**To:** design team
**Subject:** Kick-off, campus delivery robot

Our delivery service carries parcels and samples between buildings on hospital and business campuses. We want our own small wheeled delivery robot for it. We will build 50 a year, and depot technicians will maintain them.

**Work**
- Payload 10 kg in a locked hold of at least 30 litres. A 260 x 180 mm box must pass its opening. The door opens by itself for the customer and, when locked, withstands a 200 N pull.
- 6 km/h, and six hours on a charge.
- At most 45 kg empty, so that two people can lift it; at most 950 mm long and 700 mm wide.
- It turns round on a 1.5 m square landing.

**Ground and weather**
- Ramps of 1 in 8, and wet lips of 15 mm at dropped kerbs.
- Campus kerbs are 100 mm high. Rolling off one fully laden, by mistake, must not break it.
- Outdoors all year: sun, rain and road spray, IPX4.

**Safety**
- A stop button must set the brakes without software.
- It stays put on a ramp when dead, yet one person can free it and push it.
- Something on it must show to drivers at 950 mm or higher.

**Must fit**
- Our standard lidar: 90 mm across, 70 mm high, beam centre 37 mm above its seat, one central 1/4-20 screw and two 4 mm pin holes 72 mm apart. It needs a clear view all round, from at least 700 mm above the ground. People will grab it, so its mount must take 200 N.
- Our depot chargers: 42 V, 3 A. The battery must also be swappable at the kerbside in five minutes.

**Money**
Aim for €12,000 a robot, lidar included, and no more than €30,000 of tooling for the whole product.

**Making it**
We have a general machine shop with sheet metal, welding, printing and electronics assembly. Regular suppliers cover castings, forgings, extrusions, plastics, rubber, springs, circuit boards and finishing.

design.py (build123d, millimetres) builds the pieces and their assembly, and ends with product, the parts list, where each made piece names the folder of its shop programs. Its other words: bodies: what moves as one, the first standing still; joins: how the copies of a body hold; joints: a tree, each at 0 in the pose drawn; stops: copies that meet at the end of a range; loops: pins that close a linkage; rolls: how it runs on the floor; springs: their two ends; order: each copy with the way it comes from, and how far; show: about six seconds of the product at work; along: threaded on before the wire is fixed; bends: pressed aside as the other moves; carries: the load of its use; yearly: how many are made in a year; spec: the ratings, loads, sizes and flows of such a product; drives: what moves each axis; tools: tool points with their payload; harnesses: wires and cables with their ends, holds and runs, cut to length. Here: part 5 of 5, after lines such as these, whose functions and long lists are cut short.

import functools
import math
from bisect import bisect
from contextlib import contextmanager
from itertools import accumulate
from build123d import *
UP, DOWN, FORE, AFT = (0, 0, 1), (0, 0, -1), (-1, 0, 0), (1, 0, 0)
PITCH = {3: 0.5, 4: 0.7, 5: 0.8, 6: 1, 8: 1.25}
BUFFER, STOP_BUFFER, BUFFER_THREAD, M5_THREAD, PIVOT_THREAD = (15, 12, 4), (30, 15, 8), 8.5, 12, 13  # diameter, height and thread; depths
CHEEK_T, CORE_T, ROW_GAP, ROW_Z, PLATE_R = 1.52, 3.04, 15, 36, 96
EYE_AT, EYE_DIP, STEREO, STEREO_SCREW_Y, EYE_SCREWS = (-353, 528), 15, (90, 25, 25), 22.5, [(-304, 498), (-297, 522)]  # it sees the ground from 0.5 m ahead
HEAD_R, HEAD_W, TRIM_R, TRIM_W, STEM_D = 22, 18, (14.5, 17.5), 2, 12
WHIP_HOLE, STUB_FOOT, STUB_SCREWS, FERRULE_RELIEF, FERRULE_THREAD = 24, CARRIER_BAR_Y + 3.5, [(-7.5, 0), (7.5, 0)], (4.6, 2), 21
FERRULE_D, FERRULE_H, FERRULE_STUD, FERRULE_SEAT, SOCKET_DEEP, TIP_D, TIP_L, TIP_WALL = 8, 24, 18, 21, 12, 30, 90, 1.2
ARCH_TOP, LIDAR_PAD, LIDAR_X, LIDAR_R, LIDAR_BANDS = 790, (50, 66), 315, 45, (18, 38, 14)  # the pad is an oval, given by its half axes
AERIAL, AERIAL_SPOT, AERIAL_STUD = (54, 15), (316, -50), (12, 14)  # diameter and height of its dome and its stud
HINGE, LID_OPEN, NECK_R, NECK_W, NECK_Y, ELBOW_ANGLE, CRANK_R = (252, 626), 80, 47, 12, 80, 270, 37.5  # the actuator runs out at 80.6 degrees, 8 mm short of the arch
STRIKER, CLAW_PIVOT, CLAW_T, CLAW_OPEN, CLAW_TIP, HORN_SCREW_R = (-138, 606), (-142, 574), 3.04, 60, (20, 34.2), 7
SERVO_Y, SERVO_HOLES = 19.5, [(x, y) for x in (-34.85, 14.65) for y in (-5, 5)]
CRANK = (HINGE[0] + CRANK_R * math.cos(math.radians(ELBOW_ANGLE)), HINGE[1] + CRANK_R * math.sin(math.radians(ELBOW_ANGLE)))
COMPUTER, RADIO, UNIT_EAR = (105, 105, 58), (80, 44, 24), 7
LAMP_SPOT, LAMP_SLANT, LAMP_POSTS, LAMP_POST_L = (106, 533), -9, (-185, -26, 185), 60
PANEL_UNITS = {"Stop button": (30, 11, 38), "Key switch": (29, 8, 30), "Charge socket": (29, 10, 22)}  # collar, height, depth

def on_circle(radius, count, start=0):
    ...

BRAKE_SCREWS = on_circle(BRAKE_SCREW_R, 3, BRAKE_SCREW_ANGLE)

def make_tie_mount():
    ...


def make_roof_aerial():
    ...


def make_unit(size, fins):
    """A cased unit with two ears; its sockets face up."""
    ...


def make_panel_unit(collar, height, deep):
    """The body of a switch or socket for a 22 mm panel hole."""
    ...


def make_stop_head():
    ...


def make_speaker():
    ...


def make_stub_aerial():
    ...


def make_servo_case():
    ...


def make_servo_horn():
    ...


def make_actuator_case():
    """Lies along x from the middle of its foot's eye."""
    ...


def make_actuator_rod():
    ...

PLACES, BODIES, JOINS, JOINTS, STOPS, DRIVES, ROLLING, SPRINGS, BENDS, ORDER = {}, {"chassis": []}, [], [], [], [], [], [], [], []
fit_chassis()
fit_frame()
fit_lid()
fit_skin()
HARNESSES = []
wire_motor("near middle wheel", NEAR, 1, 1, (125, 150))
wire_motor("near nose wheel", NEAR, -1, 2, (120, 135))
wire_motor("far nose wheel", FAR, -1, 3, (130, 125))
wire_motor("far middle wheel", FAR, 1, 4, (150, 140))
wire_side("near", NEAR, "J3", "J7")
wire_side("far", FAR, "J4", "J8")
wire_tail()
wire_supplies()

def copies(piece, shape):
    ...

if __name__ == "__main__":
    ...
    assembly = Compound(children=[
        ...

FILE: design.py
        *copies("Computer", make_unit(COMPUTER, 7)),  # Computer
        *copies("Radio", make_unit(RADIO, 0)),  # Radio
        *copies("Stop button", make_panel_unit(*PANEL_UNITS["Stop button"])),  # Stop button
        *copies("Stop head", make_stop_head()),  # Stop head
        *copies("Key switch", make_panel_unit(*PANEL_UNITS["Key switch"])),  # Key switch
        *copies("Charge socket", make_panel_unit(*PANEL_UNITS["Charge socket"])),  # Charge socket
        *copies("Speaker", make_speaker()),  # Speaker
        *copies("Stub aerial", make_stub_aerial()),  # Stub aerial
        *copies("Roof aerial", make_roof_aerial()),  # Roof aerial
        *copies("Servo case", make_servo_case()),  # Servo case
        *copies("Servo horn", make_servo_horn()),  # Servo horn
        *copies("Actuator case", make_actuator_case()),  # Actuator case
        *copies("Actuator rod", make_actuator_rod()),  # Actuator rod
        *copies("Tie mount", make_tie_mount()),  # Tie mount
    ])


def thread(d, start, end, male=False, pitch=None):
    return {"male": male, "d": d, "pitch": pitch or PITCH[d], "from": list(start), "to": list(end)}


def unit(name, material, finish, grams, **more):
    return {"bought": name, "material": material, "finish": finish, "grams": grams, **more}


WHITE, GREY, BLACK, SMOKED, DYED, ANODISED = "#efeee8 plastic", "#66645f plastic", "#1e1e20 paint", "#151412 plastic", "#19191a plastic", "#202022 satin"
BLACK_ZINC = "blackened steel"  # zinc plate with a black passivation
SPONGE = "self-adhesive soft closed-cell EPDM sponge strip 14 x 6"
MOTOR = "frameless outer-rotor hub motor 136 x 16, 20 poles, 36 V 150 W, 4 N m, Hall sensors"
BRAKE = "slim spring-applied brake 5 N m, 36 V 12 W, 83 x 16"
LIDAR = "16-channel spinning lidar 90 x 70, PoE 8 W"
STOP = "emergency stop button 22 mm, one-piece, 40 mm head, twist release, 2 NC, 48 V DC 3 A"
SERVO = "waterproof standard servo with metal gears and disc horn, 5 V, 1 N m"
ACTUATOR = "miniature electric linear actuator 12 V, 150 N, 16 mm/s, stroke 50, holds 300 N unpowered, with potentiometer"
PANEL_THREAD = [thread(22, (0, 0, -0.5), (0, 0, -14), True, 1.5)]
PAYLOAD_KG = 10

product = {
    "name": "Six-wheeled delivery robot",
    "yearly": 50,
    "pieces": {
        "Near panel": {"folder": "near_panel", "material": "ASA", "finish": WHITE},
        "Far panel": {"folder": "far_panel", "material": "ASA", "finish": WHITE},
        "Near window": {"folder": "near_window", "material": "PC", "finish": SMOKED},
        "Far window": {"folder": "far_window", "material": "PC", "finish": SMOKED},
        "Light guide": {"folder": "light_guide", "material": "resin", "finish": "white plastic"},
        "Near front carrier": {"folder": "near_front_carrier", "material": "PA12", "finish": DYED},
        "Near low carrier": {"folder": "near_low_carrier", "material": "PA12", "finish": DYED},
        "Near back carrier": {"folder": "near_back_carrier", "material": "PA12", "finish": DYED},
        "Far front carrier": {"folder": "far_front_carrier", "material": "PA12", "finish": DYED},
        "Far low carrier": {"folder": "far_low_carrier", "material": "PA12", "finish": DYED},
        "Far back carrier": {"folder": "far_back_carrier", "material": "PA12", "finish": DYED},
        "Nose cover": {"folder": "nose_cover", "material": "ASA", "finish": GREY},
        "Nose window": {"folder": "nose_window", "material": "acrylic", "finish": SMOKED},
        "Camera beam": {"folder": "camera_beam", "material": "PA12", "finish": DYED},
        "Brow cover": {"folder": "brow_cover", "material": "ASA", "finish": GREY},
        "Lid skin": {"folder": "lid_skin", "material": "ASA", "finish": WHITE},
        "Roof cover": {"folder": "roof_cover", "material": "ASA", "finish": WHITE},

        "Tail cover": {"folder": "tail_cover", "material": "ASA", "finish": GREY},
        "Sheer lug": {"folder": "sheer_lug", "material": "PA12", "finish": DYED},
        "Steep lug": {"folder": "steep_lug", "material": "PA12", "finish": DYED},
        "Slant lug": {"folder": "slant_lug", "material": "PA12", "finish": DYED},
        "Flat lug": {"folder": "flat_lug", "material": "PA12", "finish": DYED},
        "Arch": {"folder": "arch", "material": "PA12", "finish": "#efeee8 paint"},
        "Arch liner": {"folder": "arch_liner", "material": "PA12", "finish": DYED},  # "Do not pull: robot tips over" is stencilled in white on its front and back
        "Whip stub": {"folder": "whip_stub", "material": "PA12", "finish": "#efeee8 paint"},
        "Whip head": {"folder": "whip_head", "material": "aluminium 6061-T6", "finish": ANODISED, "threads": [thread(6, (0, FERRULE_SEAT, HEAD_W / 2), (0, 0, HEAD_W / 2))]},
        "Trim ring": {"folder": "trim_ring", "material": "aluminium 6061-T6", "finish": "aluminium"},
        "Whip ferrule": {"folder": "whip_ferrule", "material": "brass C360", "finish": "nickel", "threads": [thread(6, (0, 0, -FERRULE_RELIEF[1]), (0, 0, -FERRULE_STUD), True)]},
        "Whip rod": {"folder": "whip_rod", "material": "stainless steel 304", "finish": "blackened steel"},  # hard-drawn: a gale bends it with 310 MPa
        "Whip tip": {"folder": "whip_tip", "material": "PA12", "finish": "#ff5a1e plastic"},  # wrapped in fluorescent reflective film
        "Tyre": {"folder": "tyre", "material": "rubber NR", "finish": "#333234 rubber"},
        "Drum": {"folder": "drum", "material": "aluminium 6061-T6", "finish": ANODISED},
        "Hub cover": {"folder": "hub_cover", "material": "aluminium 6061-T6", "finish": ANODISED},
        "Motor axle": {"folder": "motor_axle", "material": "steel C45", "finish": BLACK_ZINC},
        "Stator carrier": {"folder": "stator_carrier", "material": "aluminium 6061-T6", "finish": "aluminium"},
        "Wheel cap": {"folder": "wheel_cap", "material": "PA12", "finish": "#efeee8 paint"},
        "Cap clamp": {"folder": "cap_clamp", "material": "PA12", "finish": DYED},
        "Omni disc": {"folder": "omni_disc", "material": "PA12", "finish": "#efeee8 paint"},
        "Disc clamp": {"folder": "disc_clamp", "material": "PA12", "finish": DYED},
        "Bogie arm": {"folder": "bogie_arm", "material": "aluminium 6061-T6", "finish": ANODISED},
        "Arm cover": {"folder": "arm_cover", "material": "PA12", "finish": DYED},
        "Pivot shaft": {"folder": "pivot_shaft", "material": "steel C45", "finish": BLACK_ZINC},
        "Pivot block": {"folder": "pivot_block", "material": "aluminium 6061-T6", "finish": "aluminium"},
        "Pivot spacer": {"folder": "pivot_spacer", "material": "aluminium 6061-T6", "finish": "aluminium"},
        "Stop lever": {"folder": "stop_lever", "material": "aluminium 6061-T6", "finish": "aluminium"},
        "Omni cheek": {"folder": "omni_cheek", "material": "aluminium 5052-H32", "finish": ANODISED},
        "Omni core": {"folder": "omni_core", "material": "aluminium 5052-H32", "finish": ANODISED},
        "Roller": {"folder": "roller", "material": "rubber NR", "finish": "#333234 rubber"},
        "Roller bush": {"folder": "roller_bush", "material": "phosphor bronze", "finish": "bronze"},
        "Omni hub": {"folder": "omni_hub", "material": "aluminium 6061-T6", "finish": ANODISED},
        "Omni axle": {"folder": "omni_axle", "material": "aluminium 7075-T6", "finish": ANODISED},
        "Swing arm": {"folder": "swing_arm", "material": "aluminium 6061-T6", "finish": "aluminium"},
        "Swing sleeve": {"folder": "swing_sleeve", "material": "aluminium 6061-T6", "finish": "aluminium"},
        "Swing pin": {"folder": "swing_pin", "material": "aluminium 7075-T6", "finish": "aluminium"},
        "Spring guide": {"folder": "spring_guide", "material": "PA12", "finish": DYED},
        "Wheel spring": {"folder": "wheel_spring", "material": "stainless steel 304", "finish": "stainless steel"},
        "Chassis pan": {"folder": "chassis_pan", "material": "aluminium 5052-H32", "finish": BLACK},
        "Nose apron": {"folder": "nose_apron", "material": "PA12", "finish": BLACK},
        "Tail apron": {"folder": "tail_apron", "material": "PA12", "finish": BLACK},
        "Battery hatch": {"folder": "battery_hatch", "material": "aluminium 5052-H32", "finish": BLACK},
        "Hatch gasket": {"folder": "hatch_gasket", "material": "foam", "finish": "black foam"},
        "Cross beam": {"folder": "cross_beam", "material": "aluminium 5052-H32", "finish": "aluminium"},
        "Battery tray": {"folder": "battery_tray", "material": "aluminium 5052-H32", "finish": "aluminium"},
        "Cross frame": {"folder": "cross_frame", "material": "aluminium 6061-T6", "finish": "aluminium"},
        "Deck": {"folder": "deck", "material": "aluminium 5052-H32", "finish": "aluminium"},
        "Near frame": {"folder": "near_frame", "material": "aluminium 5052-H32", "finish": "aluminium"},
        "Far frame": {"folder": "far_frame", "material": "aluminium 5052-H32", "finish": "aluminium"},
        "Bulkhead": {"folder": "bulkhead", "material": "aluminium 5052-H32", "finish": "aluminium"},
        "Arch bridge": {"folder": "arch_bridge", "material": "aluminium 5052-H32", "finish": "aluminium"},
        "Switch plate": {"folder": "switch_plate", "material": "aluminium 5052-H32", "finish": "aluminium"},
        "Cargo tub": {"folder": "cargo_tub", "material": "HDPE", "finish": "light grey plastic"},
        "Lid gasket": {"folder": "lid_gasket", "material": "foam", "finish": "black foam"},  # EPDM foam
        "Lid liner": {"folder": "lid_liner", "material": "ABS", "finish": WHITE},
        "Striker bow": {"folder": "striker_bow", "material": "PA12", "finish": DYED},
        "Hinge arm": {"folder": "hinge_arm", "material": "PA12", "finish": DYED},
        "Cross rod": {"folder": "cross_rod", "material": "aluminium 6061-T6", "finish": ANODISED},
        "Actuator yoke": {"folder": "actuator_yoke", "material": "PA12", "finish": DYED},
        "Gutter": {"folder": "gutter", "material": "PA12", "finish": DYED},
        "Drain pipe": {"folder": "drain_pipe", "material": "PVC", "finish": "dark grey plastic"},
        "Near front ledge": {"folder": "near_front_ledge", "material": "PA12", "finish": DYED},
        "Near top ledge": {"folder": "near_top_ledge", "material": "PA12", "finish": DYED},
        "Near back ledge": {"folder": "near_back_ledge", "material": "PA12", "finish": DYED},
        "Far front ledge": {"folder": "far_front_ledge", "material": "PA12", "finish": DYED},
        "Far top ledge": {"folder": "far_top_ledge", "material": "PA12", "finish": DYED},
        "Far back ledge": {"folder": "far_back_ledge", "material": "PA12", "finish": DYED},
        "Nose lap": {"folder": "nose_lap", "material": "PA12", "finish": DYED},
        "Lid lap": {"folder": "lid_lap", "material": "PA12", "finish": DYED},
        "Hinge lap": {"folder": "hinge_lap", "material": "PA12", "finish": DYED},
        "Tail lap": {"folder": "tail_lap", "material": "PA12", "finish": DYED},
        "Drain funnel": {"folder": "drain_funnel", "material": "PA12", "finish": DYED},
        "Hinge rod": {"folder": "hinge_rod", "material": "aluminium 6061-T6", "finish": ANODISED},
        "Latch claw": {"folder": "latch_claw", "material": "stainless steel 304", "finish": "stainless steel"},
        "Latch beam": {"folder": "latch_beam", "material": "PA12", "finish": DYED},
        "Driver board": {"folder": "driver_board", "material": "FR4", "finish": "green"},
        "Power board": {"folder": "power_board", "material": "FR4", "finish": "green"},
        "Body board": {"folder": "body_board", "material": "FR4", "finish": "green"},
        "Lamp board": {"folder": "lamp_board", "material": "FR4", "finish": "green"},
        "Screw M3x6": {"bought": "ISO7380 M3x6"},
        "Screw M3x8": {"bought": "ISO7380 M3x8", "finish": "blackened steel"},
        "Screw M3x12": {"bought": "ISO4762 M3x12", "finish": "blackened steel"},
        "Sunk screw M3x8": {"bought": "ISO10642 M3x8", "finish": "blackened steel"},
        "Sunk screw M3x25": {"bought": "ISO10642 M3x25", "finish": "blackened steel"},
        "Screw M4x6": {"bought": "ISO7380 M4x6", "finish": "blackened steel"},
        "Screw M4x8": {"bought": "ISO7380 M4x8", "finish": "blackened steel"},
        "Screw M4x12": {"bought": "ISO7380 M4x12", "finish": "blackened steel"},
        "Screw M5x12": {"bought": "ISO4762 M5x12"},
        "Screw M5x16": {"bought": "ISO4762 M5x16", "finish": "blackened steel"},
        "Button screw M5x12": {"bought": "ISO7380 M5x12", "finish": "blackened steel"},
        "Button screw M6x12": {"bought": "ISO7380 M6x12", "finish": "blackened steel"},
        "Screw M8x10": {"bought": "ISO7380 M8x10", "finish": "blackened steel"},
        "Tapping screw": {"bought": "TAPPING 2.9x9.5", "finish": "blackened steel"},
        "Lidar screw": unit("button head screw 1/4-20 x 1/2", "stainless steel 304", "stainless steel", 4, threads=[thread(6.35, (0, 0, 0), (0, 0, -12.7), True, 1.27)]),
        "Thumb screw": unit("knurled thumb screw M4 x 10, low, head 16 x 3.5", "stainless steel 303", "stainless steel", 6.1, threads=[thread(4, (0, 0, 0), (0, 0, -10), True)]),
        "Hatch screw": unit("tamper-proof button screw M4 x 10, keyed five-lobe pin drive, nylon patch", "stainless steel 304", "blackened steel", 1.3, threads=[thread(4, (0, 0, 0), (0, 0, -10), True)]),
        "Rivet": {"bought": "RIVET 3x6", "material": "aluminium", "finish": ANODISED},
        "Clinch nut": {"bought": "CLINCH M4"},
        "Insert": unit("brass heat-set insert M4 x 8, knurl 6.3, for a 5.6 hole", "brass", "brass", 1, threads=[thread(4, (0, 0, 0), (0, 0, -8))]),  # its knurl, melted into the wall, is left off
        "Board standoff": {"bought": "STANDOFF M3x10"},
        "Tub washer": unit("sealing washer 4.3 x 14 x 2.5, stainless with a bonded EPDM face", "stainless steel 304", "stainless steel", 1.4),
        "Large washer": unit("mudguard washer M5, 5.3 x 25 x 1.5", "steel", "zinc steel", 5.5),
        "Row spacer": unit("brass spacer M3 x 15, hexagon 5.5, tapped through", "brass", "nickel", 2.6, threads=[thread(3, (0, 0, 0), (0, 0, ROW_GAP))]),
        "Lamp post": unit("hexagon standoff M3 x 60, female-female, 5.5 across flats, aluminium", "aluminium", "aluminium", 3.8, threads=[thread(3, (0, 0, 0), (0, 0, 10)), thread(3, (0, 0, LAMP_POST_L), (0, 0, LAMP_POST_L - 10))]),
        "Panel nut": unit("panel nut M22 x 1.5", "pa6", "grey plastic", 2, threads=[thread(22, (0, 0, 0), (0, 0, 4), pitch=1.5)]),
        "Aerial nut": unit("panel nut M12 x 1", "brass", "nickel", 3.6, threads=[thread(12, (0, 0, 0), (0, 0, 4), pitch=1)]),
        "Roller pin": unit("hardened dowel pin 3 m6 x 30, stainless, ISO 8734", "stainless steel 420", "stainless steel", 1.7),
        "Lid pin": {"bought": "ISO2338 5x24", "finish": "stainless steel"},
        "Clevis pin": unit("clevis pin 5 x 40 with head and ring groove, stainless", "stainless steel 303", "stainless steel", 6.9),
        "E-clip": {"bought": "DIN6799 4"},
        "Rod clip": {"bought": "DIN6799 10"},
        "Dome nut": {"bought": "DIN1587 M4", "finish": "stainless steel"},
        "Hinge bush": unit("flanged plain bush 1/2 x 5/8 x 1/2 inch, flange 7/8 inch, plastic", "filled pa6 with solid lubricant", "dark grey plastic", 1.4),
        "Tub pad": unit("self-adhesive soft foam pad 200 x 30 x 20", "foam", "black foam", 8),
        "Grommet": unit("push-in rubber grommet for a 10 mm hole, 10 x 7, 2 mm panel", "rubber", "black rubber", 0.6),
        "Pipe grommet": unit("push-in rubber grommet for a 14 mm hole, 14 x 10, 2 mm panel", "rubber", "black rubber", 0.9),
        "Wheel bearing inner ring": {"bought": "BEARING 6002"},
        "Wheel bearing outer ring": {"bought": "BEARING 6002"},
        "Pivot bearing inner ring": {"bought": "BEARING 6004"},
        "Pivot bearing outer ring": {"bought": "BEARING 6004"},
        "Circlip 15": unit("shaft circlip DIN 471 15 x 1, groove 14.3 x 1.1", "spring steel", "blackened spring steel", 0.7, flexible=True),
        "Circlip 20": unit("shaft circlip DIN 471 20 x 1.2, groove 19 x 1.3", "spring steel", "blackened spring steel", 1.3, flexible=True),
        "Key": unit("round-ended key 5 x 5 x 12 to DIN 6885 A", "steel C45", "bright steel", 2.1),
        "Shim": unit("shim ring 15 x 20 x 1", "steel", "bright steel", 1.1),
        "Shaft seal": unit("rotary shaft seal 20 x 30 x 7, type A, nbr", "rubber", "black rubber", 6),
        "Panel seal": unit("sealing washer for 22 mm panel units, 22 x 29 x 1, epdm", "rubber", "black rubber", 0.4),
        "Hub O-ring": {"bought": "ORING 133x1.5"},
        "V-ring": unit("V-ring seal VA-25, nbr", "rubber", "black rubber", 2),
        "Gaiter": unit("conical lever gaiter 70 to 22 x 58, epdm", "rubber", "black rubber", 13),
        "Gaiter band": unit("stepless boot clamp 72 x 5, low profile", "stainless steel 304", "blackened steel", 4),
        "Near seam seal": unit(SPONGE + ", 1.4 m", "foam", "black foam", 14),
        "Far seam seal": unit(SPONGE + ", 1.4 m", "foam", "black foam", 14),
        "Near skirt seal": unit(SPONGE + ", 0.8 m", "foam", "black foam", 8),
        "Far skirt seal": unit(SPONGE + ", 0.8 m", "foam", "black foam", 8),
        "Nose seal": unit(SPONGE + ", 0.27 m", "foam", "black foam", 3),
        "Lid seal": unit(SPONGE + ", 0.25 m", "foam", "black foam", 2.5),
        "Hinge seal": unit(SPONGE + ", 0.25 m", "foam", "black foam", 2.5),
        "Tail seal": unit(SPONGE + ", 0.25 m", "foam", "black foam", 2.5),
        "Near arch bedding": unit("polyurethane sealant, black, 3 ml", "rubber", "black rubber", 3),
        "Far arch bedding": unit("polyurethane sealant, black, 3 ml", "rubber", "black rubber", 3),
        "Flanged bush": unit("flanged plain bush 12 x 14 x 9, flange 20, plastic", "filled pa6 with solid lubricant", "dark grey plastic", 0.8),
        "Buffer": unit("rubber stop buffer 15 x 12, M4 tapped plate", "rubber", "black rubber", 5, threads=[thread(4, (0, 0, 0), (0, 0, BUFFER_THREAD))]),
        "Stop buffer": unit("rubber stop buffer 30 x 15, M8 tapped plate, 700 N", "rubber", "black rubber", 24, threads=[thread(8, (0, 0, 0), (0, 0, BUFFER_THREAD))]),
        "Bump stop": unit("cellular polyurethane bump stop 30 x 40, M8 tapped plate, 900 N at 18 mm", "foam", "#c9b178 foam", 26, threads=[thread(8, (0, 0, 0), (0, 0, BUFFER_THREAD))]),
        "Droop buffer": unit("rubber stop buffer 15 x 10, M4 tapped plate", "rubber", "black rubber", 4.5, threads=[thread(4, (0, 0, 0), (0, 0, BUFFER_THREAD))]),
        "Stator stack": unit(MOTOR, "laminated silicon steel", "steel", 430),
        "Stator windings": unit(MOTOR, "copper", "copper", 230),
        "Magnet ring": unit(MOTOR, "steel ring with neodymium magnets", "nickel", 290),
        "Brake body": unit(BRAKE, "steel", "zinc steel", 280, threads=[thread(3, (*xy, 0), (*xy, 6)) for xy in BRAKE_SCREWS]),
        "Brake disc": unit(BRAKE, "friction lining on steel", "brown plastic", 25),
        "Pole ring": unit("axial magnetic encoder ring 72 x 56, 64 pole pairs", "ferrite on steel", "dark grey plastic", 14),
        "Encoder head": unit("magnetic encoder read head, 4096 steps, 5 V", "pa6", "blue plastic", 4),
        "Ultrasonic sensor": unit("ultrasonic range sensor 48 kHz, 12 V, LIN, sealed, painted", "pbt", "#efeee8 paint", 12),
        "End ultrasonic sensor": unit("ultrasonic range sensor 48 kHz, 12 V, LIN, sealed, grey", "pbt", "#66645f paint", 12),
        "Camera": unit("USB camera module 2 MP, 5 V, sealed M12 lens", "aluminium", "black plastic", 15),
        "Ground camera": unit("USB time-of-flight depth camera module, 5 V, sealed 90 degree lens", "aluminium", "black plastic", 15),
        "Stereo camera": unit("calibrated stereo depth camera 90 x 25 x 25, 87 x 58 degrees, USB 5 V", "aluminium", "dark grey paint", 72,
                              threads=[thread(3, (k * STEREO_SCREW_Y, 0, -STEREO[2]), (k * STEREO_SCREW_Y, 0, 5 - STEREO[2])) for k in (-1, 1)]),
        "Lidar base": unit(LIDAR, "aluminium", "aluminium", 200, threads=[thread(6.35, (0, 0, 0), (0, 0, 9), pitch=1.27)]),
        "Lidar window": unit(LIDAR, "polycarbonate", "#3f86b0 plastic", 300),
        "Lidar top": unit(LIDAR, "aluminium", "aluminium", 90),
        "Battery": unit("lithium-ion battery pack 36 V 21 Ah, 10S7P, with protection board, thermistor and thermal fuse", "PC-ABS V0", "#27496d plastic", 3900),
        "Reserve pack": unit("lithium-ion battery pack 36 V 3 Ah, 10S1P, 100 x 80 x 42, for 3 A charge, with protection board and XT60 socket", "PC-ABS V0", "#27496d plastic", 550),
        "Computer": unit("embedded GPU computer 12 V 15 W with fan, inertial unit, CAN, USB and PoE", "aluminium", "dark grey paint", 630),
        "Radio": unit("4G, Wi-Fi, GNSS and remote-stop radio unit, USB 5 V", "aluminium", "aluminium", 110),
        "Stop button": unit(STOP, "pa6", "yellow plastic", 35, threads=PANEL_THREAD),
        "Stop head": unit(STOP, "pa6", "red plastic", 14),
        "Key switch": unit("key switch 22 mm, 3 positions (push, off, run), 2 NO, 48 V DC 3 A", "zinc alloy", "chrome", 45, threads=PANEL_THREAD),
        "Charge socket": unit("sealed charge socket 22 mm with cap, 2 pins, 60 V 10 A", "pa6", "black plastic", 16, threads=PANEL_THREAD),
        "Speaker": unit("waterproof loudspeaker 40 x 14, 8 ohm, 2 W", "steel", "black plastic", 24),
        "Stub aerial": unit("stub aerial 868 MHz with SMA socket", "ABS", "black plastic", 9),
        "Roof aerial": unit("combination aerial 54 x 15 for 4G, Wi-Fi and active GNSS, M12 stud, three SMA leads", "ABS", "black plastic", 50,
                            threads=[thread(12, (0, 0, 0), (0, 0, -AERIAL_STUD[1]), True, 1)]),
        "Servo case": unit(SERVO, "pa6, glass-filled", "black plastic", 52),
        "Servo horn": unit(SERVO, "aluminium", "aluminium", 5, threads=[thread(3, (*xy, SERVO_Y - CLAW_T / 2), (*xy, SERVO_Y - CLAW_T / 2 - 4)) for xy in on_circle(HORN_SCREW_R, 2)]),
        "Actuator case": unit(ACTUATOR, "pa6, glass-filled", "black plastic", 95),
        "Actuator rod": unit(ACTUATOR, "aluminium", "aluminium", 15),
        "Tie mount": unit("self-adhesive cable tie mount 13 x 13", "pa6", "white plastic", 0.4),
    },
    "bodies": BODIES,
    # Screws in metal, but for the battery's, take thread locker, and the motors' bearing seats retaining compound; neither is listed
    "joins": JOINS,
    "joints": JOINTS,
    "stops": STOPS,
    "loops": [{"between": ["actuator rod", "lid"], "at": [CRANK[0], 0, CRANK[1]], "axis": [0, 1, 0]}],
    "drives": DRIVES,
    "springs": SPRINGS,
    "bends": [["Lid gasket-1", "Cargo tub-1"], *BENDS],  # the lid squeezes its seals over the last degrees of its travel, and the gaiters follow their axles
    "rolls": {"along": [1, 0, 0], "wheels": ROLLING},
    "tools": [{"on": "Cargo tub-1", "at": [0, 0, 330], "payload_kg": PAYLOAD_KG}],
    "carries": [{"on": ["Cargo tub-1"], "newtons": 10 * PAYLOAD_KG}],
    "harnesses": HARNESSES,
    "order": ORDER,
    "show": [
        {"move": {"roll": -600}, "seconds": 2.5},
        {"move": {"latch": CLAW_OPEN}, "seconds": 0.5},
        {"move": {"lid": LID_OPEN}, "seconds": 3},
    ],
    "spec": {"grams": 36000, "volts": 36, "watts": 100, "run_hours": 6,
             "loads": [{"on": "Arch-1", "newtons": 200, "way": list(FORE), "at": [LIDAR_X + LIDAR_PAD[0], 0, ARCH_TOP - 8]},
                       {"on": "Latch beam-1", "newtons": 200, "way": list(UP), "at": [CLAW_PIVOT[0], -10, CLAW_PIVOT[1]]}]},
}
